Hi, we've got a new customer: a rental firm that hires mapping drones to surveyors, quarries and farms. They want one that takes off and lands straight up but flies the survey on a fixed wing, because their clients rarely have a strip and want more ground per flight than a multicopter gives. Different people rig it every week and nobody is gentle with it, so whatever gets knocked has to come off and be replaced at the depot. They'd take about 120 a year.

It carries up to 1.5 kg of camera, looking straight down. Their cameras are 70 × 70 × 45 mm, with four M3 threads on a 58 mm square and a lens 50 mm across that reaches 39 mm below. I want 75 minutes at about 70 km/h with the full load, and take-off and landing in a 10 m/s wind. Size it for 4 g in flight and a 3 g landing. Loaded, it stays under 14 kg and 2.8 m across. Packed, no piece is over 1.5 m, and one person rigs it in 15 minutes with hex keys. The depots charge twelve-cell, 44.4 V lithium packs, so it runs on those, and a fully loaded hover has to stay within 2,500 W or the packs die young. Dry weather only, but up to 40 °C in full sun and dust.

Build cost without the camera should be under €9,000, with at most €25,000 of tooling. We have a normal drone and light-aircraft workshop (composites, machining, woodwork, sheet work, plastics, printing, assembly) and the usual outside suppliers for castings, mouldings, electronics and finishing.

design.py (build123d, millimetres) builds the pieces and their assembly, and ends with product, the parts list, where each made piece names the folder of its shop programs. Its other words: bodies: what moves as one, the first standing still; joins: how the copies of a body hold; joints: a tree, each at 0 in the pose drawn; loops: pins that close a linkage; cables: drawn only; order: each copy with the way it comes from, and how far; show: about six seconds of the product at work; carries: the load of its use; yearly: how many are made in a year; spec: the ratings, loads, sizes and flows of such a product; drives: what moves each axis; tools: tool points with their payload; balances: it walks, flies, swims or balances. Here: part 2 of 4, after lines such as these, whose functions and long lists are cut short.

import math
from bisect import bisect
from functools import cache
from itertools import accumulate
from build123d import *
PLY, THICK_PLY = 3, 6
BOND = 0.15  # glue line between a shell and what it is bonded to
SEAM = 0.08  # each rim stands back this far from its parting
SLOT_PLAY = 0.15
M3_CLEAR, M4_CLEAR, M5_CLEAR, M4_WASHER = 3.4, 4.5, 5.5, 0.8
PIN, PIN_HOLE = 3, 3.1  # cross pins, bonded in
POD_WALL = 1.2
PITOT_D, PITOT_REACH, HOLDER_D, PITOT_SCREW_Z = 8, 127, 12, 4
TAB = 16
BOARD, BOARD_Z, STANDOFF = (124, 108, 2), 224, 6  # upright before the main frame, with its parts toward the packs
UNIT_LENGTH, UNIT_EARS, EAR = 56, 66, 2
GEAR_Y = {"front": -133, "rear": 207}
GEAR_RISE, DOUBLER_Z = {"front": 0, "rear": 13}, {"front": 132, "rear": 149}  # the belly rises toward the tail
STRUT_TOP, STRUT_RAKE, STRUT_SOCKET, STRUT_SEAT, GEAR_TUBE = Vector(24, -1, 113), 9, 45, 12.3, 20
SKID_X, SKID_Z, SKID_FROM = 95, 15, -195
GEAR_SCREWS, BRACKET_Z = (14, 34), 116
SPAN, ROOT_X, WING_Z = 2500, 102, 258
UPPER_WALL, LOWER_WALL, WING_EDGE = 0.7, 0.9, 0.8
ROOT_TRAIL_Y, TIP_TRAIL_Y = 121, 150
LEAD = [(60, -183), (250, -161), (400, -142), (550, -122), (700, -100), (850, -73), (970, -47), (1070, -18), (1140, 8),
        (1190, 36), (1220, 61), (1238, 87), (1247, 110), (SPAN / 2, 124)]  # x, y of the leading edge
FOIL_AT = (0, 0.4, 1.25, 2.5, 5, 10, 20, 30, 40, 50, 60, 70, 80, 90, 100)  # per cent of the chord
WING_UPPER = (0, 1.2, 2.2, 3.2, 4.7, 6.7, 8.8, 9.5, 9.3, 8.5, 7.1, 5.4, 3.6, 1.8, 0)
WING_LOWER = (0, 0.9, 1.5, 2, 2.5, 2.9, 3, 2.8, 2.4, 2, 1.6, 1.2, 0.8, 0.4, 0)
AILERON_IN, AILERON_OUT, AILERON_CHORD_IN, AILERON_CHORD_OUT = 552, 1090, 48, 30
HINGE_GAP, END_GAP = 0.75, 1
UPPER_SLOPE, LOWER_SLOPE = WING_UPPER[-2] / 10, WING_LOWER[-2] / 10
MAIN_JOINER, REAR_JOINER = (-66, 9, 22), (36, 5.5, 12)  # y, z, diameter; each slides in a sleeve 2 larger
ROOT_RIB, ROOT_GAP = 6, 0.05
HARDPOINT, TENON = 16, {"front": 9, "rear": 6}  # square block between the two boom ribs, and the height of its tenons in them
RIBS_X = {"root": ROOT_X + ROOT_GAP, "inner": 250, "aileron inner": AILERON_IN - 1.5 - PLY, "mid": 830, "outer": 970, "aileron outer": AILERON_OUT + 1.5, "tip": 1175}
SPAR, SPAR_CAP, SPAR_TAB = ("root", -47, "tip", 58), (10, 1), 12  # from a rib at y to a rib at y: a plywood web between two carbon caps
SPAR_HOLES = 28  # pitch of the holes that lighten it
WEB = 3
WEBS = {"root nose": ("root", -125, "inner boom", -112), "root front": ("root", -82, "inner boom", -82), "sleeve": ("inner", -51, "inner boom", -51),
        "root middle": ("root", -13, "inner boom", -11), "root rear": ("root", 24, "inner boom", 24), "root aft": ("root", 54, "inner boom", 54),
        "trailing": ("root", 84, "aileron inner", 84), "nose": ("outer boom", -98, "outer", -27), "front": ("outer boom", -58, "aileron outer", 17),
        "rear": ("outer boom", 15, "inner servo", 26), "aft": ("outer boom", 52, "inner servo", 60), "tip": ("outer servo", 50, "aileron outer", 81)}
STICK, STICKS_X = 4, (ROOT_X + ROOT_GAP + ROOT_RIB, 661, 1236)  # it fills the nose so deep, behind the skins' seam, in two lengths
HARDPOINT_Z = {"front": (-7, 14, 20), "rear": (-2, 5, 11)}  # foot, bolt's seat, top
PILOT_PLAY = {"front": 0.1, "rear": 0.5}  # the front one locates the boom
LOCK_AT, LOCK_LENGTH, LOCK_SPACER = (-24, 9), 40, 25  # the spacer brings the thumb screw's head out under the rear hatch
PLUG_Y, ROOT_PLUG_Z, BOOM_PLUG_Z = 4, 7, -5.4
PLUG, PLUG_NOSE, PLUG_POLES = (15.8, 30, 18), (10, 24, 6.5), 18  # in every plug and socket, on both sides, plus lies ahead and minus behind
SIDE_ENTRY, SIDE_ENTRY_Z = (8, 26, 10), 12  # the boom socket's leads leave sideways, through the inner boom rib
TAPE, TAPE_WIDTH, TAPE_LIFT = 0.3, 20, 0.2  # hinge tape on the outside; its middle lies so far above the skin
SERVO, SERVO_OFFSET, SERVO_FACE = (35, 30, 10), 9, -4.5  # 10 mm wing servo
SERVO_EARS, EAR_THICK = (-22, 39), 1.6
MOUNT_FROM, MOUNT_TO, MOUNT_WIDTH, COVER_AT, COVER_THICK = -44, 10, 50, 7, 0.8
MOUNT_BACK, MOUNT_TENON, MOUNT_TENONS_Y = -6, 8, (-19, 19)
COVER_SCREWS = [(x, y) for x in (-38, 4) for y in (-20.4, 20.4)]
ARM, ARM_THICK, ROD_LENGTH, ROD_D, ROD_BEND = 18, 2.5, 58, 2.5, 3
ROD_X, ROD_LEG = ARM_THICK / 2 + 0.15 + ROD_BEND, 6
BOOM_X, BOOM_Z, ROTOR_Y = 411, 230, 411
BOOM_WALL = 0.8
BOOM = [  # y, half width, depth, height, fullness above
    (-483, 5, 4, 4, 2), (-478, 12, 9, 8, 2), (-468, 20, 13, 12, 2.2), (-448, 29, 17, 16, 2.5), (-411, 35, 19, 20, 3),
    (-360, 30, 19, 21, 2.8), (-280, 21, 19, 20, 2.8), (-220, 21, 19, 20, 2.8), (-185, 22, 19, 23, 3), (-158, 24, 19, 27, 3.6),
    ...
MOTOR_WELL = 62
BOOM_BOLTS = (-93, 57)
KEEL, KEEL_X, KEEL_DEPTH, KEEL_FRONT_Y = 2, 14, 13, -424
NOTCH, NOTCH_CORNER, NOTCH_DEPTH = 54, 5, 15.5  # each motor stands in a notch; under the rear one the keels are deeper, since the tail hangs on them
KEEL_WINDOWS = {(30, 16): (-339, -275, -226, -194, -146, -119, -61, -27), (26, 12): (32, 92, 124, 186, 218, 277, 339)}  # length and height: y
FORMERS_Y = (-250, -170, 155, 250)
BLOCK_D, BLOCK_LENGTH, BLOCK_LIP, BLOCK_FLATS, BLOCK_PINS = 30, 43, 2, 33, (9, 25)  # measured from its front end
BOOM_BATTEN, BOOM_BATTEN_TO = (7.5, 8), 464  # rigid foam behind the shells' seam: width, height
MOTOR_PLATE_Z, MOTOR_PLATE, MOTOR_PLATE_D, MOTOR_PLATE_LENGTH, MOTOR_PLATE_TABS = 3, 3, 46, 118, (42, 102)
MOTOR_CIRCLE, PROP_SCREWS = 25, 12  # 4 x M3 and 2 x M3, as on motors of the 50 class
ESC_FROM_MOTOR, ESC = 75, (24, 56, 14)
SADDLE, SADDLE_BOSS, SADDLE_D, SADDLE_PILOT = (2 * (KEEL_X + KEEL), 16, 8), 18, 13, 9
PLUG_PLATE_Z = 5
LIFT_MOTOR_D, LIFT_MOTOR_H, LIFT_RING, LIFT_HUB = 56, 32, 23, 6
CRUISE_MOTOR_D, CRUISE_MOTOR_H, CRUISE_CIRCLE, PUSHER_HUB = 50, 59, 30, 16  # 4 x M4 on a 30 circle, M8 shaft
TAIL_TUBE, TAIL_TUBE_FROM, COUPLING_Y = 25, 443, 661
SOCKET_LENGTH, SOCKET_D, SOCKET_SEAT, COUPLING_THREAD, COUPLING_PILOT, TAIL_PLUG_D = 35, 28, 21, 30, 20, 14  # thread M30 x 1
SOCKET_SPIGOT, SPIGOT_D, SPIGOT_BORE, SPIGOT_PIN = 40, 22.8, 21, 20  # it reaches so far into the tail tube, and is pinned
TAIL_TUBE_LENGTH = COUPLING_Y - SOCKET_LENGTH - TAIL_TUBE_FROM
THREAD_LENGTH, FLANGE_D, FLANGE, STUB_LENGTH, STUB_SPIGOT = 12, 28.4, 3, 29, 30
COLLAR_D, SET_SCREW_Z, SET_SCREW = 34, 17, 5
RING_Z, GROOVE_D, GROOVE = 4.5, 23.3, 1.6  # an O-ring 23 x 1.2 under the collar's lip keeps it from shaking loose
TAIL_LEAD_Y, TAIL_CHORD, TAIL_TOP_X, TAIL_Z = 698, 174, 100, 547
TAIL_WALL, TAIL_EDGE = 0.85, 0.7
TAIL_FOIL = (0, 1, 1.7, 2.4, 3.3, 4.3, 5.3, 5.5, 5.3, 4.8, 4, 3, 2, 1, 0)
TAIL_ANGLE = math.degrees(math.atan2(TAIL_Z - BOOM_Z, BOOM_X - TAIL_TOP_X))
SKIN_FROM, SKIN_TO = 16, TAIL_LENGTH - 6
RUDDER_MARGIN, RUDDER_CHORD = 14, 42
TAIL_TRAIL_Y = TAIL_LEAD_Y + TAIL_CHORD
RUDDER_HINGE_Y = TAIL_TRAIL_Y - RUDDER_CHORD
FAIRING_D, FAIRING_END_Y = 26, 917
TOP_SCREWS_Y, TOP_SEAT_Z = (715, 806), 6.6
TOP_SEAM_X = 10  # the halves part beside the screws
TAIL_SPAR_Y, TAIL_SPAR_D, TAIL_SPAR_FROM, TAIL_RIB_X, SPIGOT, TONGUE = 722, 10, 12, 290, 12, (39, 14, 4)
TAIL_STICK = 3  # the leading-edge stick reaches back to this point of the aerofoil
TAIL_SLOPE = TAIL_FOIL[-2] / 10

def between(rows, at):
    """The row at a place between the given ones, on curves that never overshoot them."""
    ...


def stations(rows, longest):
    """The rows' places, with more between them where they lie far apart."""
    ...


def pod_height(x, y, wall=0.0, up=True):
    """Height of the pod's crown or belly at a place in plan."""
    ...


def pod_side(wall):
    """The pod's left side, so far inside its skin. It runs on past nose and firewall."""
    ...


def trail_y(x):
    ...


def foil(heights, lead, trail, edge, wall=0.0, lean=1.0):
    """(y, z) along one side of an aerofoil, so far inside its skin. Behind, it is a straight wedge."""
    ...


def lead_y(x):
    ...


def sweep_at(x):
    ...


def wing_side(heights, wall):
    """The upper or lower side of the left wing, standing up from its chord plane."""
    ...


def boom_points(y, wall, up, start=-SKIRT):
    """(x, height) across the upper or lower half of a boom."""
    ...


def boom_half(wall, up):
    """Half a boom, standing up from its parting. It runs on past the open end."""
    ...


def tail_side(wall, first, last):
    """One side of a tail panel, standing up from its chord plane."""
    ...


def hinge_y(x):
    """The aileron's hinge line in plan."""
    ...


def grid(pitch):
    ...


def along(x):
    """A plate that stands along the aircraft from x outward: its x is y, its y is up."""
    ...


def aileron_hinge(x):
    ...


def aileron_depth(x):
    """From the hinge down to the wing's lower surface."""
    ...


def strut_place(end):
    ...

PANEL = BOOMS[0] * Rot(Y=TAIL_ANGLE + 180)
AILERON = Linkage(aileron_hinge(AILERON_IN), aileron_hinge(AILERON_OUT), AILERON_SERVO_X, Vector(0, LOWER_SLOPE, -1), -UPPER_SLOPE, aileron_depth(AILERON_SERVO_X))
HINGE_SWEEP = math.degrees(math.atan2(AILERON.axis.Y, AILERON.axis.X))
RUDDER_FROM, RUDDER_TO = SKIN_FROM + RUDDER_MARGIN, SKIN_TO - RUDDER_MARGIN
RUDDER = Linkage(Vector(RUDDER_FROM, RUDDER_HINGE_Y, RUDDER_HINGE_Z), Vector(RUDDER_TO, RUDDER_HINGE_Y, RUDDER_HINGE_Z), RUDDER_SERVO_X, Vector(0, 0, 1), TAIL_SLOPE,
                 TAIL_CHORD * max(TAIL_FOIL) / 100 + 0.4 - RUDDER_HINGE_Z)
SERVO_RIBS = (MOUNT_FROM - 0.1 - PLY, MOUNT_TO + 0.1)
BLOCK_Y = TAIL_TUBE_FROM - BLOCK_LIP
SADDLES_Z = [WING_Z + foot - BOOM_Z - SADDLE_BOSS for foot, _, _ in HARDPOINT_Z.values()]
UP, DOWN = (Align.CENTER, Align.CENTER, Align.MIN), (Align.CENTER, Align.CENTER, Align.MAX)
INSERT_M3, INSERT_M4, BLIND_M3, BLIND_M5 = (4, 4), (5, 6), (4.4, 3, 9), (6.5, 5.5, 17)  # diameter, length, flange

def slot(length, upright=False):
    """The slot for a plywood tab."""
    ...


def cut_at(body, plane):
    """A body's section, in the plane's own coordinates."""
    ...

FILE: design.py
# ================================================================ Pitot
def make_pitot_holder():
    """Along z, forward from the pod's nose."""
    with BuildPart() as holder:
        with BuildSketch(Plane.XZ):
            bore, r = PITOT_D / 2 + 0.05, HOLDER_D / 2
            Polygon((bore, -37), (r - 0.5, -37), (r, -36.5), (r, -4), (r + 0.8, -3), (r + 0.8, 0), (9, 0), (9, 8), (r, 11), (r, 25.5), (r - 0.5, 26), (bore, 26), align=None)
        revolve(axis=Axis.Z)
        with Locations(Pos(Z=PITOT_SCREW_Z) * Rot(Y=90)):
            Cylinder(1.5, 20, align=UP, mode=Mode.SUBTRACT)  # the set screw that holds the tube
    return holder.part


# ================================================================ Landing gear
def gear_bracket(end):
    """Lies under the belly and takes two struts, with a web that ties their sockets together"""
    y, flat, bore, half = GEAR_Y[end], BRACKET_Z + GEAR_RISE[end], GEAR_TUBE / 2 + 0.1, GEAR_SCREWS[1] / 2 + 6
    with BuildPart() as bracket:
        with BuildSketch(Plane.XZ.offset(-y)):
            Polygon((0, flat), (20, flat), (38, pod_height(38, y - half, up=False) - 2.5), (38, flat + 30), (0, flat + 30), align=None)
        extrude(amount=half, both=True)
        with BuildSketch(Plane.XZ.offset(-y)):
            Polygon((0, flat - 20), (32, flat - 20), (20, flat), (0, flat), align=None)
        extrude(amount=3, both=True)
        with Locations(strut_place(end) * Pos(Z=-12)):
            Cone(bore + 3.8, bore + 3, STRUT_SOCKET + 12, align=UP)
        with Locations(strut_place(end)):
            Cylinder(bore, STRUT_SOCKET, align=UP, mode=Mode.SUBTRACT)
            with Locations(Pos(Z=STRUT_SOCKET - 0.6)):
                Cone(bore, bore + 1, 1, align=UP, mode=Mode.SUBTRACT)
        add(pod_side(-BOND), mode=Mode.SUBTRACT)
        mirror(about=Plane.YZ)
        with Locations((0, y, flat)), Locations(*grid(GEAR_SCREWS)):
            Cylinder(M4_CLEAR / 2, 30, align=UP, mode=Mode.SUBTRACT)
    return bracket.part


def make_gear_bracket():
    return gear_bracket("front")


def make_rear_gear_bracket():
    return gear_bracket("rear")


def gear_doubler(end):
    """Inside the belly, against a frame"""
    top = Pos(0, GEAR_Y[end], DOUBLER_Z[end])
    with BuildPart() as doubler:
        with Locations(top):
            Box(28, 49.8, 30, align=(Align.MIN, Align.CENTER, Align.MAX))
        add(pod_side(POD_WALL + 0.1), mode=Mode.INTERSECT)
        mirror(about=Plane.YZ)
        with Locations(top):
            with Locations(*grid(GEAR_SCREWS)):
                Cylinder(INSERT_M4[0] / 2, 50, mode=Mode.SUBTRACT)
            with GridLocations(38, 0, 2, 1):
                Box(9, 38, 50, mode=Mode.SUBTRACT)
    return doubler.part


def make_gear_doubler():
    return gear_doubler("front")


def make_rear_gear_doubler():
    return gear_doubler("rear")


def make_skid_tee():
    """The skid runs along y, and the strut stands up along z, raked."""
    # A thin sleeve joins the two bought tubes
    bore, outside = GEAR_TUBE / 2 + 0.1, GEAR_TUBE / 2 + 1.7
    with BuildPart() as tee:
        Cylinder(outside, 40, rotation=(90, 0, 0))
        chamfer(tee.edges().filter_by(GeomType.CIRCLE), 0.9)
        with Locations(Rot(X=STRUT_RAKE)):
            Cone(outside - 0.1, bore + 0.9, 32, align=UP)
            with Locations(Pos(Z=STRUT_SEAT)):
                Cylinder(bore, 30, align=UP, mode=Mode.SUBTRACT)
        Cylinder(bore, 50, rotation=(90, 0, 0), mode=Mode.SUBTRACT)
    return tee.part


# ================================================================ Wing
def wing_trim():
    """What the router takes from a wing skin: all behind the trailing edge, and the aileron's bay."""
    inner, outer, root, tip = AILERON_IN - END_GAP, AILERON_OUT + END_GAP, ROOT_X - 10, SPAN / 2 + 10
    with BuildSketch() as trim:
        Polygon((root, trail_y(root)), (inner, trail_y(inner)), (inner, hinge_y(inner) - HINGE_GAP), (outer, hinge_y(outer) - HINGE_GAP),
                (outer, trail_y(outer)), (tip, trail_y(tip)), (tip, TIP_TRAIL_Y + 30), (root, TIP_TRAIL_Y + 30), align=None)
        fillet([v for v in trim.vertices() if abs(v.Y + HINGE_GAP - hinge_y(v.X)) < 0.01], 1.6)
    return trim.sketch


def servo_opening(linkage):
    centre = (linkage.mount * Pos((MOUNT_FROM + MOUNT_TO) / 2, 0, COVER_AT)).position
    with BuildSketch() as opening:
        with Locations((centre.X, centre.Y)):
            RectangleRounded(MOUNT_TO - MOUNT_FROM + 1, MOUNT_WIDTH + 1, 3, rotation=math.degrees(math.asin(linkage.axis.Y)))
    return opening.sketch


def boom_seat_holes():
    """For the two saddles and the plug between them."""
    with BuildSketch() as holes:
        with Locations(*((0, y) for y in BOOM_BOLTS)):
            Circle(SADDLE_D / 2 + 0.5)
        with Locations((0, PLUG_Y)):
            RectangleRounded(PLUG[0] + 2, PLUG[1] + 2, 2)
    return holes.sketch


def wing_holes(upper):
    with BuildSketch() as holes:
        if upper:
            with Locations(*((BOOM_X, y) for y in BOOM_BOLTS)):
                Circle(5.5)
        else:
            with Locations((BOOM_X, 0)):
                add(boom_seat_holes())
            add(servo_opening(AILERON))
    return holes.sketch


def wing_room(upper, gap=0.0):
    return wing_side(WING_UPPER, UPPER_WALL + gap) if upper else wing_side(WING_LOWER, LOWER_WALL + gap)


@cache
def wing_skin(upper):
    with BuildPart() as skin:
        add(wing_side(WING_UPPER if upper else WING_LOWER, 0))
        split(bisect_by=Plane.XY.offset(SEAM))
        split(bisect_by=Plane.YZ.offset(ROOT_X + 0.3))
        with BuildSketch(Plane.XY.offset(-1)):
            add(wing_trim())
        extrude(amount=40, mode=Mode.SUBTRACT)
        add(wing_room(upper), mode=Mode.SUBTRACT)
        with BuildSketch(Plane.XY.offset(-1)):
            add(wing_holes(upper))
        extrude(amount=40, mode=Mode.SUBTRACT)
    return skin.part


def make_left_upper_skin():
    return wing_skin(True)


def make_right_upper_skin():
    return mirror(wing_skin(True), Plane.YZ)


def make_left_lower_skin():
    return mirror(wing_skin(False), Plane.XY)


def make_right_lower_skin():
    return mirror(make_left_lower_skin(), Plane.YZ)


def rib_outline(x, end_y, skew=0.0, pivot_y=0.0):
    """Inside both skins at the rib's outer face x. A skewed rib stands square to the aileron's hinge."""
    sides = []
    for heights, wall in ((WING_UPPER, UPPER_WALL), (WING_LOWER, LOWER_WALL)):
        places = [x - skew * (y - pivot_y) for y, _ in foil(heights, lead_y(x), trail_y(x), WING_EDGE)]
        sides.append([foil(heights, lead_y(at), trail_y(at), WING_EDGE, wall + BOND, 1.1 / math.cos(sweep_at(at)))[k] for k, at in enumerate(places)])
    upper, lower = [(y, z, 0) for y, z in sides[1][:1] + sides[0][1:]], [(y, -z, 0) for y, z in sides[1]]
    with BuildSketch() as outline:
        add(Face(closed_foil(upper, lower, 14)))
        split(bisect_by=Plane.YZ.offset(end_y), keep=Keep.BOTTOM)
    return outline.sketch


def servo_rib_place(k):
    point = (AILERON.mount * Pos(X=SERVO_RIBS[k])).position
    return Pos(point.X, point.Y) * Rot(Z=HINGE_SWEEP) * Pos(Y=-point.Y) * along(0)


RIBS = {**{name: (along(x), ROOT_RIB if name == "root" else PLY) for name, x in RIBS_X.items()},  # place, thickness
        "inner boom": (along(BOOM_X - HARDPOINT / 2 - THICK_PLY), THICK_PLY), "outer boom": (along(BOOM_X + HARDPOINT / 2), PLY),
        "inner servo": (servo_rib_place(0), PLY), "outer servo": (servo_rib_place(1), PLY)}


class Web:
    """A plate that stands along the span from one rib to another, from skin to skin. It is halved over the ribs between them, at lap of its height."""

    def __init__(self, line, thick, lap, cap=(0, 0)):
        self.thick, self.lap, self.cap, self.width = thick, lap, cap, max(thick, cap[0])
        first, last = ((RIBS[rib][0] * Pos(y, 0, face)).position for rib, y, face in ((*line[:2], RIBS[line[0]][1]), (*line[2:], 0)))
        way = (last - first).normalized()
        inset = 0.05 + self.width / 2 * max(abs(way.Y), abs(way.Y - AILERON.axis.Y))
        self.length = (last - first).length - 2 * inset
        self.middle = Plane(first + way * inset, x_dir=way, z_dir=way.cross(Vector(0, 0, 1))).location
        self.place = self.middle * Pos(Z=-thick / 2)

    @cache
    def edges(self, at):
        """Its foot and top, so far along it. A cap lies between each of them and the skin."""
        sides = [(self.middle * Pos(at, 0, side * self.width / 2)).position for side in (-1, 1)]
        foot, top = (min(max(hit.Z for hit, _ in wing_room(upper).find_intersection_points(Axis(p, (0, 0, 1)))) for p in sides) - 0.1 - self.cap[1] for upper in (False, True))
        return -foot, top

    def edge(self, upper, lift=0.0):
        count = math.ceil(self.length / 70)
        return [(at, self.edges(at)[upper] + lift) for at in (self.length * k / count for k in range(count + 1))]

    def crossing(self, rib):
        """Where it passes a rib: how far along itself and along the rib, how far askew, and how high the two meet."""
        place, thick = RIBS[rib]
        a, b = (Plane(place * Pos(Z=thick / 2)).to_local_coords((self.middle * Pos(X=at)).position) for at in (0, self.length))
        if a.Z * b.Z > 0 or self is WING_WEBS["trailing"]:
            return None
        share = a.Z / (a.Z - b.Z)
        foot, top = self.edges(share * self.length)
        return share * self.length, a.X + share * (b.X - a.X), abs((b.X - a.X) / (b.Z - a.Z)), foot + self.lap * (top - foot)

    def outline(self):
        with BuildSketch() as outline:
            add(strip_between(self.edge(False), self.edge(True)))
            for rib, (_, thick) in RIBS.items():
                if passes := self.crossing(rib):
                    at, _, askew, meet = passes
                    with Locations((at, meet)):
                        Rectangle(thick + SLOT_PLAY + askew * self.thick, 40, align=(Align.CENTER, Align.MIN), mode=Mode.SUBTRACT)
        return outline.sketch

    def notches(self, rib):
        """What a rib gives up for it."""
        at, y, askew, meet = self.crossing(rib)
        more, (foot, top) = SLOT_PLAY + askew * RIBS[rib][1], self.edges(at)
        with BuildSketch() as notches:
            with Locations((y, meet + 0.05)):
                Rectangle(self.thick + more, 40, align=(Align.CENTER, Align.MAX))
            if self.cap[0]:
                with Locations((y, foot - 2.4), (y, top + 2.4)):
                    Rectangle(self.cap[0] + more, 5)
        return notches.sketch


WING_SPAR, WING_WEBS = Web(SPAR, PLY, 0.55, SPAR_CAP), {name: Web(line, WEB, 0.35) for name, line in WEBS.items()}


def strip_between(lower, upper):
    with BuildSketch() as strip:
        with BuildLine():
            Spline(*lower)
            Spline(*upper)
            Line(lower[0], upper[0])
            Line(lower[-1], upper[-1])
        make_face()
    return strip.sketch


def make_wing_spar():
    """The web of the spar, with a tab in the root rib"""
    with BuildPart() as web:
        with BuildSketch():
            add(WING_SPAR.outline())
            with Locations((0, MAIN_JOINER[1])):
                Rectangle(2 * ROOT_RIB, SPAR_TAB)
            ribs = [passes[0] for passes in map(WING_SPAR.crossing, RIBS) if passes]
            for at in range(SPAR_HOLES, int(WING_SPAR.length) - 20, SPAR_HOLES):
                if min(abs(at - rib) for rib in ribs) > 20:
                    foot, top = WING_SPAR.edges(at)
                    with Locations((at, (foot + top) / 2)):
                        Circle(round(0.55 * (top - foot)) / 2, mode=Mode.SUBTRACT)
        extrude(amount=PLY)
    return web.part


def spar_cap(upper):
    """A straight carbon strip, sprung over the web's edge as it is bonded"""
    with BuildPart() as cap:
        extrude(strip_between(WING_SPAR.edge(upper), WING_SPAR.edge(upper, SPAR_CAP[1] if upper else -SPAR_CAP[1])), SPAR_CAP[0] / 2, both=True)
    return cap.part


def make_wing_web(name):
    """It keeps both skins from buckling"""
    with BuildPart() as web:
        extrude(WING_WEBS[name].outline(), WEB, dir=(0, 0, 1))
    return web.part


def stick_y(x):
    """The leading-edge stick's back."""
    return lead_y(x) + STICK / math.cos(sweep_at(x))


@cache
def nose_stick(k):
    """Both skins lap on it, and it holds their rims in line"""
    first, last = STICKS_X[k] + 0.1, STICKS_X[k + 1]
    places = [first, *(x for x in stations(LEAD, 25) if first + 5 < x < last - 5), last]
    halves = []
    for upper in (True, False):
        with BuildPart() as half:
            extrude(strip_between([(x, lead_y(x) - 8) for x in places], [(x, stick_y(x)) for x in places]), 20, dir=(0, 0, 1))
            add(wing_room(upper, BOND), mode=Mode.INTERSECT)
        halves.append(half.part if upper else mirror(half.part, Plane.XY))
    with BuildPart() as stick:
        add(halves)
    return stick.part


def make_left_inner_stick():
    return nose_stick(0)


def make_left_outer_stick():
    return nose_stick(1)


def make_right_inner_stick():
    return mirror(nose_stick(0), Plane.YZ)


def make_right_outer_stick():
    return mirror(nose_stick(1), Plane.YZ)


def wing_rib(name, holes=None, skew=0.0, pivot_y=0.0):
    """From the leading-edge stick back. It ends at the rear spar or the trailing web where these lie."""
    place, thick = RIBS[name]
    x = (place * Pos(X=pivot_y)).position.X
    end_y = trail_y(x) - max(19, 0.11 * (trail_y(x) - lead_y(x)))
    if AILERON_IN < x < AILERON_OUT:
        end_y = hinge_y(x) - 1.1 - PLY - 1.5 * skew
    elif RIBS_X["root"] < x < RIBS_X["aileron inner"]:
        end_y = WEBS["trailing"][1] - WEB / 2 - 0.05
    with BuildPart() as rib:
        with BuildSketch():
            add(rib_outline(x + thick, end_y, skew, pivot_y))
            if name != "root":
                split(bisect_by=Plane.YZ.offset(stick_y(x + thick + skew * (pivot_y - lead_y(x))) + 0.1))
            for web in (WING_SPAR, *WING_WEBS.values()):
                if web.crossing(name):
                    add(web.notches(name), mode=Mode.SUBTRACT)
            if holes:
                add(holes, mode=Mode.SUBTRACT)
        extrude(amount=thick)
    return rib.part


def sleeve_holes():
    """The rear hole is long, so that the sleeves line up on the joiners as they are bonded."""
    with BuildSketch() as holes:
        with Locations(MAIN_JOINER[:2]):
            Circle((MAIN_JOINER[2] + 2.1) / 2)
        with Locations(REAR_JOINER[:2]):
            SlotOverall(REAR_JOINER[2] + 2.8, REAR_JOINER[2] + 2.1)
    return holes.sketch


def lead_hole(y, z, length, height):
    with BuildSketch() as hole:
        with Locations((y, z)):
            SlotOverall(length, height)
    return hole.sketch


def mortises():
    """For the hardpoints' tenons."""
    with BuildSketch() as slots:
        for y, (end, (foot, _, top)) in zip(BOOM_BOLTS, HARDPOINT_Z.items()):
            with Locations((y, (foot + top) / 2)):
                Rectangle(HARDPOINT + 0.1, TENON[end] + 0.1)
    return slots.sketch


def mount_mortises(linkage, rib, end):
    """For the tenons at a servo mount's first or second end, in the rib at that place."""
    with BuildSketch() as slots:
        for y in MOUNT_TENONS_Y:
            centre, beside = (Plane(rib).to_local_coords((linkage.mount * Pos(SERVO_RIBS[end] + PLY / 2, y + step, MOUNT_BACK + PLY / 2)).position) for step in (0, 1))
            with Locations(Pos(centre.X, centre.Y) * Rot(Z=math.degrees(math.atan2(beside.Y - centre.Y, beside.X - centre.X)))):
                Rectangle(MOUNT_TENON + 0.3, PLY + 0.3)
    return slots.sketch


def make_root_rib():
    with BuildSketch() as holes:
        add([sleeve_holes(), lead_hole(-104, 8, 30, 15), lead_hole(-148, 6, 30, 13)])
        with Locations((PLUG_Y, ROOT_PLUG_Z)):
            Rectangle(PLUG[1] + 0.1, PLUG[0] + 0.1)
        with Locations(LOCK_AT):
            Circle(BLIND_M5[0] / 2 + 0.03)
        with Locations((SPAR[1] - 0.25, MAIN_JOINER[1])):
            Rectangle(PLY + 1.3, SPAR_TAB + SLOT_PLAY)  # the spar enters askew
    return wing_rib("root", holes.sketch)


def make_inner_rib():
    return wing_rib("inner", [sleeve_holes(), lead_hole(PLUG_Y + 1, 7, 28, 10)])


def make_inner_boom_rib():
    z = BOOM_PLUG_Z + SIDE_ENTRY_Z
    with BuildSketch() as window:  # it locates the boom socket, and the aileron's lead passes behind that
        add(lead_hole(18, z, 9, 6))
        with Locations((PLUG_Y, z)):
            Rectangle(SIDE_ENTRY[1] + 0.1, SIDE_ENTRY[2] + 0.1)
    return wing_rib("inner boom", [sleeve_holes(), mortises(), window.sketch])


def make_outer_boom_rib():
    return wing_rib("outer boom", [mortises(), lead_hole(22, 6, 9, 7)])


def make_aileron_inner_rib():
    return wing_rib("aileron inner", lead_hole(38, 6, 20, 9))


def servo_rib(k):
    point, name = (AILERON.mount * Pos(X=SERVO_RIBS[k])).position, ("inner servo", "outer servo")[k]
    lead = [] if k else [lead_hole(point.Y, 3.5, 9, 6)]
    return wing_rib(name, [mount_mortises(AILERON, RIBS[name][0], k), *lead], math.tan(math.radians(HINGE_SWEEP)), point.Y)


def make_inner_servo_rib():
    return servo_rib(0)


def make_outer_servo_rib():
    return servo_rib(1)


def make_mid_rib():
    return wing_rib("mid")


def make_outer_rib():
    return wing_rib("outer")


def make_aileron_outer_rib():
    return wing_rib("aileron outer")


def make_tip_rib():
    return wing_rib("tip")


def make_rear_spar():
    """It closes the aileron's bay"""
    length = (AILERON.last - AILERON.first).length
    tops = [aileron_hinge(x).Z - TAPE_LIFT - UPPER_WALL + 0.08 for x in (AILERON_IN, AILERON_OUT)]
    feet = [aileron_hinge(x).Z - aileron_depth(x) + LOWER_WALL + 0.08 for x in (AILERON_IN, AILERON_OUT)]
    with BuildPart() as spar:
        with BuildSketch():
            Polygon((0, feet[0]), (length, feet[1]), (length, tops[1]), (0, tops[0]), align=None)
        extrude(amount=PLY)
    return spar.part


def hardpoint(end):
    """Takes a boom bolt's head above, and the saddle's pilot below. Its tenons locate it in the two boom ribs and carry its load"""
    foot, seat, top = HARDPOINT_Z[end]
    with BuildPart() as block:
        Box(HARDPOINT, HARDPOINT, top - foot, align=UP)
        with Locations((0, 0, (top - foot) / 2)):
            Box(HARDPOINT + 2 * PLY, HARDPOINT, TENON[end])
        Cylinder((SADDLE_PILOT + PILOT_PLAY[end]) / 2, 2.5, align=UP, mode=Mode.SUBTRACT)
        with Locations((0, 0, top - foot)):
            CounterBoreHole(M5_CLEAR / 2, 5, top - seat)
    return block.part


def make_front_hardpoint():
    return hardpoint("front")


def make_rear_hardpoint():
    return hardpoint("rear")


# ================================================================ Control surfaces and their linkage
def surface_sections(hinge, chord, slopes, edge, way):
    """Outside and hollow of a control surface at one end. It is hinged at its face toward z = way, and bevelled below the hinge."""
    top = lambda u, down=0.0: Vector(hinge.X, hinge.Y + u, way * (edge + slopes[0] * (chord - u) - down))
    bottom = lambda u, up=0.0: Vector(hinge.X, hinge.Y + u, -way * (edge + slopes[1] * (chord - u) - up))
    wall, lip = 0.85, 1.6
    bevel = HINGE_GAP + 0.62 * (2 * edge + sum(slopes) * chord - lip)
    end = chord - (2 * wall + 0.8 - 2 * edge) / sum(slopes)
    outside = [top(HINGE_GAP), top(chord), bottom(chord), bottom(bevel), top(HINGE_GAP, lip)]
    hollow = [top(HINGE_GAP + 1, wall), top(end, wall), bottom(end, wall), bottom(bevel + 0.6, wall), top(HINGE_GAP + 1, lip - 0.3)]
    return Wire.make_polygon(outside), Wire.make_polygon(hollow)


def control_surface(linkage, chords, slopes, edge, way):
    ends = [surface_sections(hinge, chord, slopes, edge, way) for hinge, chord in zip((linkage.first, linkage.last), chords)]
    with BuildPart() as room:
        add(Solid.make_loft([hollow for _, hollow in ends], ruled=True))
        with Locations(linkage.horn):
            Box(120, 40, 8, mode=Mode.SUBTRACT)  # solid under the horn
    with BuildPart() as surface:
        add(Solid.make_loft([outside for outside, _ in ends], ruled=True))
        add(room.part, mode=Mode.SUBTRACT)
        with BuildSketch(linkage.horn):  # x aft and y outward from the hinge
            Polygon((3.8, 5.4), (11, 5.4), (22, 8.4), (2.2, ARM + 2.6), (-3, ARM - 1.6), (5.6, 8.4), align=None)
            with Locations((0, ARM)):
                Circle(3.4)
                Circle(ROD_D / 2 + 0.1, mode=Mode.SUBTRACT)
        extrude(amount=ARM_THICK / 2, both=True)
    return surface.part


def make_left_aileron():
    return control_surface(AILERON, (AILERON_CHORD_IN, AILERON_CHORD_OUT), (UPPER_SLOPE, LOWER_SLOPE), WING_EDGE, 1)


def make_right_aileron():
    return mirror(make_left_aileron(), Plane.YZ)


def make_left_ruddervator():
    return control_surface(RUDDER, (RUDDER_CHORD, RUDDER_CHORD), (TAIL_SLOPE, TAIL_SLOPE), TAIL_EDGE, -1)


def make_right_ruddervator():
    return mirror(make_left_ruddervator(), Plane.XY)


def hinge_tape(linkage):
    """White adhesive cloth over the gap, which bends as the hinge and hides it. It peels off to be renewed."""
    with BuildPart() as tape:
        with BuildSketch():
            Rectangle((linkage.last - linkage.first).length - 2, TAPE_WIDTH)
        extrude(amount=TAPE)
    return tape.part


def make_aileron_hinge():
    return hinge_tape(AILERON)


def make_ruddervator_hinge():
    return hinge_tape(RUDDER)


def ear_screws():
    return [(SERVO_EARS[0], side * SERVO_EARS[1] / 2) for side in (-1, 1)]


def make_servo_mount():
    """A frame with tenons in two ribs. The servo's ears lie on its ledges"""
    rim = COVER_AT - COVER_THICK
    with BuildPart() as mount:
        with Locations(*(((MOUNT_FROM + MOUNT_TO) / 2, y, MOUNT_BACK) for y in MOUNT_TENONS_Y)):
            Box(MOUNT_TO - MOUNT_FROM + 2 * PLY, MOUNT_TENON, PLY, align=UP)
        with BuildSketch(Plane.XY.offset(MOUNT_BACK)):
            with Locations(((MOUNT_FROM + MOUNT_TO) / 2, 0)):
                RectangleRounded(MOUNT_TO - MOUNT_FROM, MOUNT_WIDTH, 3)
        extrude(amount=rim - MOUNT_BACK)
        with Locations(((MOUNT_FROM + MOUNT_TO) / 2, 0, MOUNT_BACK)):
            Box(MOUNT_TO - MOUNT_FROM - 6, SERVO[1] + 0.5, rim - MOUNT_BACK, align=UP, mode=Mode.SUBTRACT)  # the servo's bay
        with Locations(*ear_screws(), *COVER_SCREWS):
            Cylinder(0.85, 20, mode=Mode.SUBTRACT)
        with Locations((SERVO_EARS[0] + 5, 0, -EAR_THICK / 2)):
            Box(34, MOUNT_WIDTH - 3.6, 10, align=UP, mode=Mode.SUBTRACT)
        Box(ARM_THICK + 1.5, SERVO[1] + 5, 10, align=UP, mode=Mode.SUBTRACT)  # the arm's swing
        with Locations((MOUNT_FROM, 0, -3)):
            Box(8, 7, 10, align=UP, mode=Mode.SUBTRACT)  # the lead
    return mount.part


def make_servo_cover():
    with BuildPart() as cover:
        with BuildSketch():
            with Locations(((MOUNT_FROM + MOUNT_TO) / 2, 0)):
                RectangleRounded(MOUNT_TO - MOUNT_FROM, MOUNT_WIDTH, 3)
            with Locations((0, SERVO_OFFSET - 0.5)):
                RectangleRounded(5, 17, 1.5, mode=Mode.SUBTRACT)
            with Locations(*COVER_SCREWS):
                Circle(1.2, mode=Mode.SUBTRACT)
        extrude(amount=COVER_THICK)
    return cover.part


def make_pushrod():
    tip = ROD_X - ROD_BEND - ROD_LEG
    with BuildPart() as rod:
        with BuildLine():
            FilletPolyline((tip, 0), (ROD_X, 0), (ROD_X, ROD_LENGTH), (tip, ROD_LENGTH), radius=ROD_BEND)
        with BuildSketch(Plane.YZ.offset(tip)):
            Circle(ROD_D / 2)
        sweep()
    return rod.part


# ================================================================ Booms
def boom_holes(upper):
    with BuildSketch() as holes:
        with Locations((0, -ROTOR_Y), (0, ROTOR_Y)):
            Circle(MOTOR_WELL / 2 if upper else 17)
        if upper:
            add(boom_seat_holes())
        else:
            with GridLocations(0, 2 * (ROTOR_Y - ESC_FROM_MOTOR), 1, 2):
                RectangleRounded(ESC[0] + 2, UNIT_EARS + 12, 3)  # the controllers' vents
    return holes.sketch


def boom_shell(upper):
    with BuildPart() as shell:
        add(boom_half(0, upper))
        split(bisect_by=Plane.XY.offset(SEAM))
        split(bisect_by=Plane.XZ.offset(-BOOM[-1][0]))
        add(boom_half(BOOM_WALL, upper), mode=Mode.SUBTRACT)
        with BuildSketch(Plane.XY.offset(2)):
            add(boom_holes(upper))
        extrude(amount=40, mode=Mode.SUBTRACT)
    return shell.part


def make_upper_boom_shell():
    return boom_shell(True)


def make_lower_boom_shell():
    return mirror(boom_shell(False), Plane.XY)


def boom_outline(y):
    upper, lower = ([Vector(x, way * z) for x, z in boom_points(y, BOOM_WALL + BOND, way > 0, 0)] for way in (1, -1))
    return Face(Wire([Edge.make_spline(upper), Edge.make_spline([upper[-1], *lower[-2:0:-1], upper[0]])]))


def make_keel():
    """Two of them carry a boom's load from the motor plates and the tube block to the saddles"""
    deep, low, tip = KEEL_DEPTH, MOTOR_PLATE_Z, BLOCK_Y + BLOCK_FLATS
    near, far = ROTOR_Y - NOTCH / 2, ROTOR_Y + NOTCH / 2
    with BuildPart() as keel:
        with BuildSketch() as side:
            Polygon((KEEL_FRONT_Y, -deep), (near - 40, -deep), (near, -NOTCH_DEPTH), (far - 8, -NOTCH_DEPTH), (tip - 18, -12), (tip, -7), (tip, 7), (tip - 18, 12), (far, deep),
                    (far, low), (near, low), (near, deep), (-near, deep), (-near, low), (KEEL_FRONT_Y, low), align=None)
            fillet([v for v in side.vertices() if abs(v.Y - low) < 0.01 and v.X > KEEL_FRONT_Y + 1], NOTCH_CORNER)
            for size, places in KEEL_WINDOWS.items():
                with Locations(*((y, 0) for y in places)):
                    SlotOverall(*size, mode=Mode.SUBTRACT)
            with Locations(*((y, 0) for y in FORMERS_Y)):
                add(slot(8, upright=True), mode=Mode.SUBTRACT)
            with Locations((PLUG_Y, PLUG_PLATE_Z + PLY / 2), *((end * (ROTOR_Y - y), low + MOTOR_PLATE / 2) for end in (-1, 1) for y in MOTOR_PLATE_TABS)):
                add(slot(TAB), mode=Mode.SUBTRACT)
            with Locations(*((y, z - SADDLE[2] / 2) for y, z in zip(BOOM_BOLTS, SADDLES_Z))):
                Rectangle(SADDLE[1] + SLOT_PLAY, SADDLE[2] + SLOT_PLAY, mode=Mode.SUBTRACT)
            with Locations(*((BLOCK_Y + y, 0) for y in BLOCK_PINS)):
                Circle(PIN_HOLE / 2, mode=Mode.SUBTRACT)
        extrude(amount=KEEL)
    return keel.part


def make_boom_batten():
    """It runs round the boom behind the seam, between keels and shells; each shell laps on it by 4"""
    width, height = BOOM_BATTEN
    with BuildSketch() as inside:
        for upper, mode in ((True, Mode.ADD), (False, Mode.INTERSECT)):
            add(cut_at(boom_half(BOOM_WALL + 0.05, upper), Plane.XY.offset(height / 2)), mode=mode)
    with BuildSketch() as room:
        for k, shift in enumerate(((width, 0), (-width, 0), (0, width))):
            with Locations(shift):
                add(inside.sketch, mode=Mode.INTERSECT if k else Mode.ADD)
    with BuildPart() as strip:
        with BuildSketch():
            add(inside.sketch)
            split(bisect_by=Plane.XZ.offset(-BOOM_BATTEN_TO))
            add(room.sketch, mode=Mode.SUBTRACT)
            with Locations((0, KEEL_FRONT_Y)):
                Rectangle(2 * (KEEL_X + KEEL + 0.1), 1000, align=(Align.CENTER, Align.MIN), mode=Mode.SUBTRACT)
        extrude(amount=height, dir=(0, 0, 1))
    return strip.part


def make_boom_former():
    """Between the keels"""
    with BuildPart() as former:
        with BuildSketch():
            add(boom_outline(FORMERS_Y[-1]))
            Rectangle(2 * KEEL_X, 60, mode=Mode.INTERSECT)
            Rectangle(2 * (KEEL_X + KEEL), 8)
            RectangleRounded(21, 25, 4, mode=Mode.SUBTRACT)
        extrude(amount=PLY)
    return former.part


def pin_holes(*places):
    with BuildPart() as holes:
        with Locations(*((0, 0, z) for z in places)):
            Cylinder(PIN_HOLE / 2, 40, rotation=(0, 90, 0))
    return holes.part


def block_blank():
    bore, lip = TAIL_TUBE + 0.2, TAIL_TUBE - 4
    return turned([(lip, 0), (BLOCK_D - 1, 0), (BLOCK_D, 0.5), (BLOCK_D, BLOCK_FLATS), (BLOCK_D - 2, BLOCK_LENGTH), (bore + 0.8, BLOCK_LENGTH), (bore, BLOCK_LENGTH - 0.4),
                   (bore, BLOCK_LIP), (lip, BLOCK_LIP)])


def make_tube_block():
    """The tail tube is bonded in it against a lip. Its flats are bonded between the keels, and two pins pass through all of them. Its z runs aft"""
    with BuildPart() as block:
        add(block_blank())
        with GridLocations(2 * KEEL_X + 4, 0, 2, 1):
            Box(4, BLOCK_D, BLOCK_FLATS, align=UP, mode=Mode.SUBTRACT)
        add(pin_holes(*BLOCK_PINS), mode=Mode.SUBTRACT)
    return block.part


def make_plug_plate():
    with BuildPart() as plate:
        with BuildSketch():
            Rectangle(2 * KEEL_X, PLUG[1] + 14)
            Rectangle(2 * (KEEL_X + KEEL), TAB)
            Rectangle(PLUG[0] + 0.1, PLUG[1] + 0.1, mode=Mode.SUBTRACT)
        extrude(amount=PLY)
    return plate.part


def esc_screws():
    return [(0, -ESC_FROM_MOTOR + end * UNIT_EARS / 2) for end in (-1, 1)]


def motor_plate_blank():
    with BuildPart() as plate:
        with BuildSketch():
            Circle(MOTOR_PLATE_D / 2)
            Rectangle(2 * KEEL_X, MOTOR_PLATE_LENGTH, align=(Align.CENTER, Align.MAX))
            with Locations(*((0, -y) for y in MOTOR_PLATE_TABS)):
                Rectangle(2 * (KEEL_X + KEEL), TAB)
            Circle(5, mode=Mode.SUBTRACT)
            with PolarLocations(MOTOR_CIRCLE / 2, 4, 45):
                Circle(M3_CLEAR / 2, mode=Mode.SUBTRACT)
            with Locations((0, -19)):
                SlotOverall(13, 7, mode=Mode.SUBTRACT)  # the motor's leads
        extrude(amount=MOTOR_PLATE)
    return plate.part


def make_motor_plate():
    """It carries a lift motor above and cools its controller below; its tabs take the thrust into the keels"""
    with BuildPart() as plate:
        add(motor_plate_blank())
        with Locations(*esc_screws()):
            Cylinder(1.5, 10, mode=Mode.SUBTRACT)
    return plate.part


def make_saddle():
    """Its bar passes through both keels, and its boss stands up to the wing's hardpoint"""
    with BuildPart() as saddle:
        Box(*SADDLE, align=DOWN)
        Cylinder(SADDLE_D / 2, SADDLE_BOSS, align=UP)
        Cylinder(SADDLE_PILOT / 2, SADDLE_BOSS + 2, align=UP)
        chamfer(saddle.edges().sort_by(Axis.Z)[-1], 0.4)
        Cylinder(2.5, 60, mode=Mode.SUBTRACT)
    return saddle.part


def make_propeller_plate():
    with BuildPart() as plate:
        with BuildSketch():
            Circle(10)
            Circle(2.1, mode=Mode.SUBTRACT)
            with GridLocations(PROP_SCREWS, 0, 2, 1):
                Circle(M3_CLEAR / 2, mode=Mode.SUBTRACT)
        extrude(amount=2)
    return plate.part


# ================================================================ Tail coupling
def turned(profile, set_screw=None):
    with BuildPart() as piece:
        with BuildSketch(Plane.XZ):
            Polygon(*((d / 2, z) for d, z in profile), align=None)
        revolve(axis=Axis.Z)
        if set_screw:
            with Locations(Pos(Z=set_screw) * Rot(Y=90)):
                Cylinder(1.5, 20, align=UP, mode=Mode.SUBTRACT)
    return piece.part


def socket_blank():
    shoulder, end = -SOCKET_LENGTH, -SOCKET_LENGTH - SOCKET_SPIGOT
    return turned([(SPIGOT_BORE, end), (SPIGOT_D - 0.6, end), (SPIGOT_D, end + 1), (SPIGOT_D, shoulder), (SOCKET_D - 1, shoulder), (SOCKET_D, shoulder + 0.5),
                   (SOCKET_D, -THREAD_LENGTH - 1), (COUPLING_THREAD, -THREAD_LENGTH), (COUPLING_THREAD, -0.7), (COUPLING_THREAD - 1.4, 0), (COUPLING_PILOT + 1, 0),
                   (COUPLING_PILOT, -0.5), (COUPLING_PILOT, -THREAD_LENGTH - 0.5), (TAIL_PLUG_D, -THREAD_LENGTH - 0.5), (TAIL_PLUG_D, -SOCKET_SEAT), (SPIGOT_BORE, -SOCKET_SEAT)],
                  -SET_SCREW_Z)


def make_coupling_socket():
    """Its spigot is bonded and pinned in the tail tube, whose end stops on its shoulder."""
    with BuildPart() as socket:
        add(socket_blank())
        add(pin_holes(-SOCKET_LENGTH - SPIGOT_PIN), mode=Mode.SUBTRACT)
    return socket.part

def stub_blank():
    pilot, end = COUPLING_PILOT - 0.05, STUB_LENGTH + STUB_SPIGOT
    return turned([(TAIL_PLUG_D, -THREAD_LENGTH), (pilot - 1, -THREAD_LENGTH), (pilot, 0.5 - THREAD_LENGTH), (pilot, 0), (FLANGE_D, 0), (FLANGE_D, FLANGE), (TAIL_TUBE, FLANGE),
                   (TAIL_TUBE, STUB_LENGTH), (COUPLING_PILOT, STUB_LENGTH), (COUPLING_PILOT, end - 0.5), (COUPLING_PILOT - 1, end), (17, end), (17, STUB_LENGTH - 3),
                   (TAIL_PLUG_D, STUB_LENGTH - 3)], SET_SCREW_Z)


def make_coupling_stub():
    """Its pilot enters the socket, and its spigot is bonded in the tail's root fairing."""
    with BuildPart() as stub:
        add(stub_blank())
        with BuildSketch(Plane.XZ):
            with Locations((GROOVE_D / 2, RING_Z)):
                Rectangle(2, GROOVE, align=(Align.MIN, Align.CENTER))
        revolve(axis=Axis.Z, mode=Mode.SUBTRACT)
    return stub.part


def make_collar():
    """Draws the stub's flange against the socket."""
    front, back, lip = -THREAD_LENGTH, 2 * FLANGE, TAIL_TUBE + 0.3
    return turned([(COUPLING_THREAD, front), (COLLAR_D - 1.4, front), (COLLAR_D, front + 0.7), (COLLAR_D, back - 1.5), (COLLAR_D - 3, back), (lip, back), (lip, FLANGE + 0.5), (lip + 0.6, FLANGE),
                   (COUPLING_THREAD + 0.4, FLANGE), (COUPLING_THREAD + 0.4, 0), (COUPLING_THREAD, 0)])


# ================================================================ Tail
def closed_foil(upper, lower, count=len(FOIL_AT)):
    """A whole aerofoil through the first count points of its two sides."""
    steps = [at + 3 * min(at, 10) ** 0.5 for at in FOIL_AT[:count]]
    line = [Vector(p) for p in lower[count - 1:0:-1] + upper[:count]]
    return Wire([Edge.make_spline(line, parameters=[-s for s in steps[:0:-1]] + steps), Edge.make_line(line[-1], line[0])])


def tail_points(place, wall, stretch=1.0):
    points = foil(TAIL_FOIL, TAIL_LEAD_Y, TAIL_TRAIL_Y, TAIL_EDGE, wall)
    return [[(place * Pos(0, y, side * z * stretch)).position for y, z in points] for side in (1, -1)]


def tail_section(place, wall=0.0, stretch=1.0):
    """The tail's aerofoil in the yz plane of a place. Inside the skin it stops short of the trailing edge."""
    return closed_foil(*tail_points(place, wall, stretch), 14 if wall else 15)


def tail_hollow(place, wall, last, stretch=1.0):
    upper, lower = (side[3:last] for side in tail_points(place, wall, stretch))
    return Wire([Edge.make_spline(upper), Edge.make_line(upper[-1], lower[-1]), Edge.make_spline(lower[::-1]), Edge.make_line(lower[0], upper[0])])


def tail_trim():
    """All behind the trailing edge, and the ruddervator's bay."""
    bay = RUDDER_HINGE_Y - HINGE_GAP
    first, last, back = SKIN_FROM - 10, SKIN_TO + 10, TAIL_TRAIL_Y + 20
    with BuildSketch() as trim:
        Polygon((first, TAIL_TRAIL_Y), (RUDDER_FROM - END_GAP, TAIL_TRAIL_Y), (RUDDER_FROM - END_GAP, bay), (RUDDER_TO + END_GAP, bay),
                (RUDDER_TO + END_GAP, TAIL_TRAIL_Y), (last, TAIL_TRAIL_Y), (last, back), (first, back), align=None)
        fillet(trim.vertices().group_by(Axis.Y)[0], 1.6)
    return trim.sketch


def tail_room():
    return tail_side(TAIL_WALL, SKIN_FROM - 10, SKIN_TO + 10)


def tail_skin(inner):
    with BuildPart() as skin:
        add(tail_side(0, SKIN_FROM, SKIN_TO))
        split(bisect_by=Plane.XY.offset(SEAM))
        with BuildSketch(Plane.XY.offset(-1)):
            add(tail_trim())
            if inner:
                add(servo_opening(RUDDER))
        extrude(amount=20, mode=Mode.SUBTRACT)
        add(tail_room(), mode=Mode.SUBTRACT)
    return skin.part


def make_outer_tail_skin():
    return tail_skin(False)


def make_left_inner_tail_skin():
    return tail_skin(True)


def make_right_inner_tail_skin():
    return mirror(tail_skin(True), Plane.XY)


def tail_stick_section():
    side = [(round(y, 1), round(z, 1)) for y, z in foil(TAIL_FOIL, TAIL_LEAD_Y, TAIL_TRAIL_Y, TAIL_EDGE, TAIL_WALL + BOND)[TAIL_STICK:0:-1]]
    return side + [(y, -z) for y, z in side[::-1]]


def make_tail_stick():
    """A bevelled strip in the nose, on which both skins lap"""
    with BuildPart() as stick:
        with BuildSketch(Plane.YZ.offset(SKIN_FROM + SPIGOT + 0.2)):
            Polygon(*tail_stick_section(), align=None)
        extrude(amount=int(SKIN_TO - SKIN_FROM - 2 * SPIGOT - 0.4), dir=(1, 0, 0))
    return stick.part


def make_tail_rib():
    """From the leading-edge stick to the rear spar"""
    with BuildPart() as rib:
        with BuildSketch():
            add(Plane.YZ.to_local_coords(Face(tail_section(Pos(), TAIL_WALL + BOND))))
            split(bisect_by=Plane.YZ.offset(RUDDER_HINGE_Y - 1.05 - PLY), keep=Keep.BOTTOM)
            split(bisect_by=Plane.YZ.offset(tail_stick_section()[0][0] + 0.1))
            add(mount_mortises(RUDDER, along(0), 0), mode=Mode.SUBTRACT)
            with Locations((TAIL_SPAR_Y, 0)):
                Circle(TAIL_SPAR_D / 2 + 0.05, mode=Mode.SUBTRACT)
            with Locations((RUDDER.mount.position.Y, 0)):
                SlotOverall(24, 10, mode=Mode.SUBTRACT)
        extrude(amount=PLY)
    return rib.part


def make_tail_rear_spar():
    """It closes the ruddervator's bay"""
    top = TAIL_EDGE + TAIL_SLOPE * RUDDER_CHORD - TAIL_WALL
    with BuildPart() as spar:
        with BuildSketch():
            with Locations(((SKIN_FROM + SKIN_TO) / 2, 0)):
                Rectangle(SKIN_TO - SKIN_FROM - 2 * SPIGOT - 0.2, 2 * top)
        extrude(amount=PLY)
    return spar.part


def make_root_fairing():
    """A torpedo on the boom's axis, into which the panel's foot blends, with a spigot for its skins."""
    r, front, bore = FAIRING_D / 2, COUPLING_Y + STUB_LENGTH, COUPLING_PILOT / 2 + 0.1
    with BuildPart() as fairing:
        with BuildSketch():
            with BuildLine():
                Polyline((0, FAIRING_END_Y), (0, front), (r, front), (r, FAIRING_END_Y - 32))
                Spline((r, FAIRING_END_Y - 32), (r - 2.5, FAIRING_END_Y - 11), (0, FAIRING_END_Y), tangents=((0, 1), (-1, 0)))
            make_face()
        revolve(axis=Axis.Y)
        add(Solid.make_loft([tail_section(Pos(X=x), stretch=swell) for x, swell in ((2, 1.2), (9, 1.06), (SKIN_FROM - 0.15, 1))]))
        extrude(Face(tail_section(Pos(X=SKIN_FROM - 1), TAIL_WALL + BOND)), SPIGOT + 1, dir=(1, 0, 0))
        with BuildSketch():
            Polygon((0, front), (bore, front), (bore, TAIL_SPAR_Y + 10), (r - 1.4, TAIL_SPAR_Y + 14), (r - 1.4, FAIRING_END_Y - 34), (0, FAIRING_END_Y - 16), align=None)
        revolve(axis=Axis.Y, mode=Mode.SUBTRACT)
        with BuildSketch(Plane.YZ.offset(TAIL_SPAR_FROM)):
            with Locations((TAIL_SPAR_Y, 0)):
                Circle(TAIL_SPAR_D / 2 + 0.1)
        extrude(amount=30, mode=Mode.SUBTRACT)
        with BuildSketch(Plane.YZ):  # the foot is hollow behind the spar, with a rib; the servo's lead comes up through it
            add(Plane.YZ.to_local_coords(Face(tail_hollow(Pos(), TAIL_WALL + BOND + 1.3, 14))))
            split(bisect_by=Plane.YZ.offset(TAIL_SPAR_Y + 15))
            with Locations((RUDDER.mount.position.Y + 16, 0)):
                Rectangle(2, FAIRING_D, mode=Mode.SUBTRACT)
        extrude(amount=40, dir=(1, 0, 0), mode=Mode.SUBTRACT)
    return fairing.part


def tail_top(seam_x, screwed):
    """Half the flat top, from its seam round the corner into the panel's skins; about the top's chord plane."""
    panel, half = Pos(Z=-TAIL_Z) * PANEL * Rot(Y=180), math.radians(TAIL_ANGLE / 2)
    corner, stretch = Pos(X=TAIL_TOP_X) * Rot(Y=TAIL_ANGLE / 2), 1 / math.cos(half)
    foot, tip, thick = panel * Pos(X=-SKIN_TO - 0.15), panel * Pos(X=SPIGOT - SKIN_TO), TAIL_WALL + BOND + 1.2
    with BuildPart() as room:
        add(Solid.make_loft([tail_hollow(Pos(X=seam_x - 1), 1.2, 14), tail_hollow(Pos(X=TAIL_TOP_X - 30), 1.2, 14), tail_hollow(corner, thick, 13, stretch),
                             tail_hollow(tip * Pos(X=1), thick, 13)], ruled=True))
        with Locations(*((seam_x + 10, y) for y in TOP_SCREWS_Y)):
            Box(26, TONGUE[1] + 4, 30, mode=Mode.SUBTRACT)
        with Locations(foot * Pos(SPIGOT / 2, TAIL_SPAR_Y - 8)):
            Box(SPIGOT + 5, 30, 24, mode=Mode.SUBTRACT)
    with BuildPart() as top:
        add(Solid.make_loft([tail_section(Pos(X=seam_x)), tail_section(corner, stretch=stretch), tail_section(foot)], ruled=True))
        add(Solid.make_loft([tail_section(place, TAIL_WALL + BOND) for place in (foot * Pos(X=-0.5), tip)], ruled=True))
        add(room.part, mode=Mode.SUBTRACT)
        with Locations(foot * Pos(0.15, TAIL_SPAR_Y) * Rot(Y=90)):
            Cylinder(TAIL_SPAR_D / 2 + 0.1, 20, align=UP, mode=Mode.SUBTRACT)
        with Locations(*((seam_x, y) for y in TOP_SCREWS_Y)):
            Box(TONGUE[0] + 1, TONGUE[1] + 0.3, TONGUE[2] + 0.2, mode=Mode.SUBTRACT)
        if screwed:
            with Locations(*((0, y, TOP_SEAT_Z) for y in TOP_SCREWS_Y)):
                Cylinder(4.2, 5, align=UP, mode=Mode.SUBTRACT)
                Cylinder(M4_CLEAR / 2, 11, align=DOWN, mode=Mode.SUBTRACT)
    return top.part


def make_left_tail_top():
    return tail_top(-TOP_SEAM_X, True)


def make_right_tail_top():
    return mirror(tail_top(TOP_SEAM_X + 0.1, False), Plane.YZ)


def tongue_blank():
    with BuildPart() as tongue:
        with BuildSketch():
            with Locations((-TOP_SEAM_X, 0)):
                RectangleRounded(*TONGUE[:2], 2)
        extrude(amount=TONGUE[2])
    return tongue.part


def make_tongue():
    """Bonded in the right half of the top, and screwed in the left"""
    with BuildPart() as tongue:
        add(tongue_blank())
        Cylinder(2, 10, mode=Mode.SUBTRACT)
    return tongue.part


# ================================================================ Bought pieces
def tube(d, bore, length):
    with BuildPart() as piece:
        Cylinder(d / 2, length, align=UP)
        Cylinder(bore / 2, length, align=UP, mode=Mode.SUBTRACT)
    return piece.part


def make_tail_tube():
    with BuildPart() as piece:
        add(tube(TAIL_TUBE, TAIL_TUBE - 2, TAIL_TUBE_LENGTH))
        add(pin_holes(*(z - BLOCK_LIP for z in BLOCK_PINS), TAIL_TUBE_LENGTH - SPIGOT_PIN), mode=Mode.SUBTRACT)
    return piece.part


def pin(length):
    return turned([(0, 0), (PIN - 0.6, 0), (PIN, 0.3), (PIN, length - 0.3), (PIN - 0.6, length), (0, length)])  # ISO 2338


def screw(d, length, head_d, head_h, key, button=False):
    with BuildPart() as piece:
        with BuildSketch(Plane.XZ):
            crown = [(head_d / 2, 0.15 * head_h), (0.44 * head_d, 0.45 * head_h), (0.25 * head_d, head_h)] if button else [(head_d / 2, 0.9 * head_h), (0.45 * head_d, head_h)]
            Polygon((0, -length), (0.39 * d, -length), (d / 2, 0.12 * d - length), (d / 2, 0), (head_d / 2, 0), *crown, (0, head_h), align=None)
        revolve(axis=Axis.Z)
        with BuildSketch(Plane.XY.offset(head_h)):
            RegularPolygon(key / 2, 6, major_radius=False)
        extrude(amount=-0.55 * head_h, mode=Mode.SUBTRACT)
    return piece.part


def button_screw(d, length):
    return screw(d, length, 1.9 * d, 0.55 * d, {3: 2, 4: 2.5}[d], button=True)  # ISO 7380


def cap_screw(d, length):
    return screw(d, length, {2: 3.8, 4: 7, 5: 8.5}[d], d, {2: 1.5, 4: 3, 5: 4}[d])  # ISO 4762


def make_tapping_screw():
    with BuildPart() as piece:
        with BuildSketch(Plane.XZ):
            Polygon((0, -6.5), (0.2, -6.5), (1.1, -4.7), (1.1, 0), (2.1, 0), (2.1, 1.05), (1.4, 1.8), (0, 1.8), align=None)
        revolve(axis=Axis.Z)
        with Locations((0, 0, 1.8)), PolarLocations(0, 2, angular_range=180):
            Box(2.2, 0.5, 1.6, mode=Mode.SUBTRACT)
    return piece.part


def make_set_screw():
    with BuildPart() as piece:
        Cylinder(1.5, SET_SCREW, align=DOWN)
        with BuildSketch():
            RegularPolygon(0.75, 6, major_radius=False)
        extrude(amount=-2, mode=Mode.SUBTRACT)
    return piece.part


def make_collar_ring():
    with BuildPart() as ring:
        Torus(12.1, 0.6)
    return ring.part


def insert(size, thread):
    return turned([(thread, 0), (thread, -size[1]), (size[0], -size[1]), (size[0], 0)])


def blind_nut(size, thread):
    d, length, flange = size
    return turned([(thread, -length), (d, -length), (d, 0), (flange, 0), (flange, 1), (thread, 1)])


def make_thumb_screw():
    with BuildPart() as piece:
        add(turned([(0, -LOCK_LENGTH), (4, -LOCK_LENGTH), (5, 0.5 - LOCK_LENGTH), (5, 0), (10, 0), (10, 7.5), (20, 7.5), (20, 11.5), (0, 11.5)]))
        with Locations((0, 0, 9.5)), PolarLocations(10, 24):
            Box(0.6, 0.6, 4, rotation=(0, 0, 45), mode=Mode.SUBTRACT)
    return piece.part


def hexagon(flats, height, bore):
    with BuildPart() as piece:
        with BuildSketch():
            RegularPolygon(flats / 2, 6, major_radius=False)
            Circle(bore / 2, mode=Mode.SUBTRACT)
        extrude(amount=height)
    return piece.part


def make_pusher_nut():
    with BuildPart() as nut:
        add(hexagon(13, 6.8, 8))
        add(turned([(8, 6.8), (12.2, 6.8), (10.4, 9.2), (8, 9.2)]))
    return nut.part


def make_standoff():
    with BuildPart() as piece:
        add(hexagon(5.5, STANDOFF, 3))
        add(turned([(0, -6), (3, -6), (3, 0), (4, 0), (4, 1), (0, 1)]))
    return piece.part


def damper(size):
    d, height = size
    return turned([(0, -5), (3, -5), (3, 0), (d, 0), (d, height), (3, height), (3, height - 4.6), (0, height - 4.6)])


def make_skid_foot():
    d = 2 * SKID_Z
    return turned([(0, -6), (d - 10, -6), (d, -1), (d, 17), (d - 6, 20), (0.97 * GEAR_TUBE, 20), (0.97 * GEAR_TUBE, 0), (0, 0)])


def stator(d, bore, height, teeth):
    """The laminations with their windings"""
    with BuildPart() as core:
        with BuildSketch():
            Circle(d / 2)
            Circle(bore / 2, mode=Mode.SUBTRACT)
            with PolarLocations(0.42 * d, teeth):
                Rectangle(0.2 * d, 1.4, mode=Mode.SUBTRACT)
        extrude(amount=height)
    return core.part


def make_lift_motor_base():
    with BuildPart() as base:
        add(turned([(11, 0), (46, 0), (46, 4.5), (16, 4.5), (16, LIFT_RING), (11, LIFT_RING), (11, LIFT_RING - 4), (9, LIFT_RING - 4), (9, 4), (11, 4)]))
        with PolarLocations(MOTOR_CIRCLE / 2, 4, 45):
            Cylinder(1.5, 4, align=UP, mode=Mode.SUBTRACT)
    return base.part


def make_lift_motor_bearing():
    return turned([(4.04, 0), (11, 0), (11, 4), (4.04, 4)])


def make_lift_motor_ring():
    return turned([(50.6, 5.5), (LIFT_MOTOR_D, 5.5), (LIFT_MOTOR_D, LIFT_RING), (50.6, LIFT_RING)])


def make_lift_motor_cap():
    d, h = LIFT_MOTOR_D, LIFT_MOTOR_H
    with BuildPart() as cap:
        add(turned([(0, -1.1), (6, -1.1), (6, -0.1), (4, -0.1), (4, LIFT_RING + 0.1), (7, LIFT_RING + 0.1), (22, h - 6.5), (22, h - 4.5), (d - 5, h - 4.5), (d - 5, LIFT_RING), (d, LIFT_RING),
                    (d, h - 3.5), (d - 3, h - 2), (d - 9, h - 2), (d - 11, h - 2.8), (24, h - 2.8), (20, h), (4, h), (4, h + 4), (0, h + 4)]))
        with Locations((0, 0, h)), GridLocations(PROP_SCREWS, 0, 2, 1):
            Cylinder(1.5, 5, align=DOWN, mode=Mode.SUBTRACT)
    return cap.part


def make_cruise_motor_base():
    with BuildPart() as base:
        add(turned([(8.04, 0), (CRUISE_MOTOR_D, 0), (CRUISE_MOTOR_D, 8), (20, 8), (20, 43), (8.04, 43)]))
        with PolarLocations(CRUISE_CIRCLE / 2, 4, 45):
            Cylinder(2, 7, align=UP, mode=Mode.SUBTRACT)
    return base.part


def make_cruise_motor_bell():
    d = CRUISE_MOTOR_D
    with BuildPart() as bell:
        add(turned([(42, 9), (d, 9), (d, 45), (d - 8, 50), (8, 50), (8, 43.1), (20, 43.1), (20, 46), (42, 46)]))
        with Locations((0, 0, 48)), PolarLocations(16.5, 6):
            Cylinder(3, 8, mode=Mode.SUBTRACT)
    return bell.part


def make_cruise_motor_shaft():
    h = CRUISE_MOTOR_H
    return turned([(0, -1.1), (10, -1.1), (10, -0.1), (8, -0.1), (8, 50), (22, 50), (22, h - 4), (28, h - 3), (28, h), (8, h), (8, h + 29), (0, h + 29)])


def propeller(blade, hub_d, hub_h, bore, screws=None):
    """Right-handed: it pulls along z when it turns counter-clockwise."""
    with BuildPart() as one:
        sections, root, tip = [], blade[0][0], blade[-1][0]
        for radius in (root + (tip - root) * k / 14 for k in range(15)):
            chord, lead, twist, thick = between(blade, radius)
            place = Pos(radius, lead, hub_h / 2) * Rot(X=twist)
            ring = [(place * Pos(0, chord / 2 * math.cos(k * math.pi / 6), thick / 2 * math.sin(k * math.pi / 6))).position for k in range(12)]
            sections.append(Wire([Edge.make_spline(ring, periodic=True, parameters=list(range(13)))]))
        add(Solid.make_loft(sections))
    with BuildPart() as prop:
        Cylinder(hub_d / 2, hub_h, align=UP)
        with PolarLocations(0, 2):
            add(one.part)
        Cylinder(bore / 2, 60, mode=Mode.SUBTRACT)
        if screws:
            with GridLocations(screws, 0, 2, 1):
                Cylinder(1.55, 60, mode=Mode.SUBTRACT)
    return prop.part
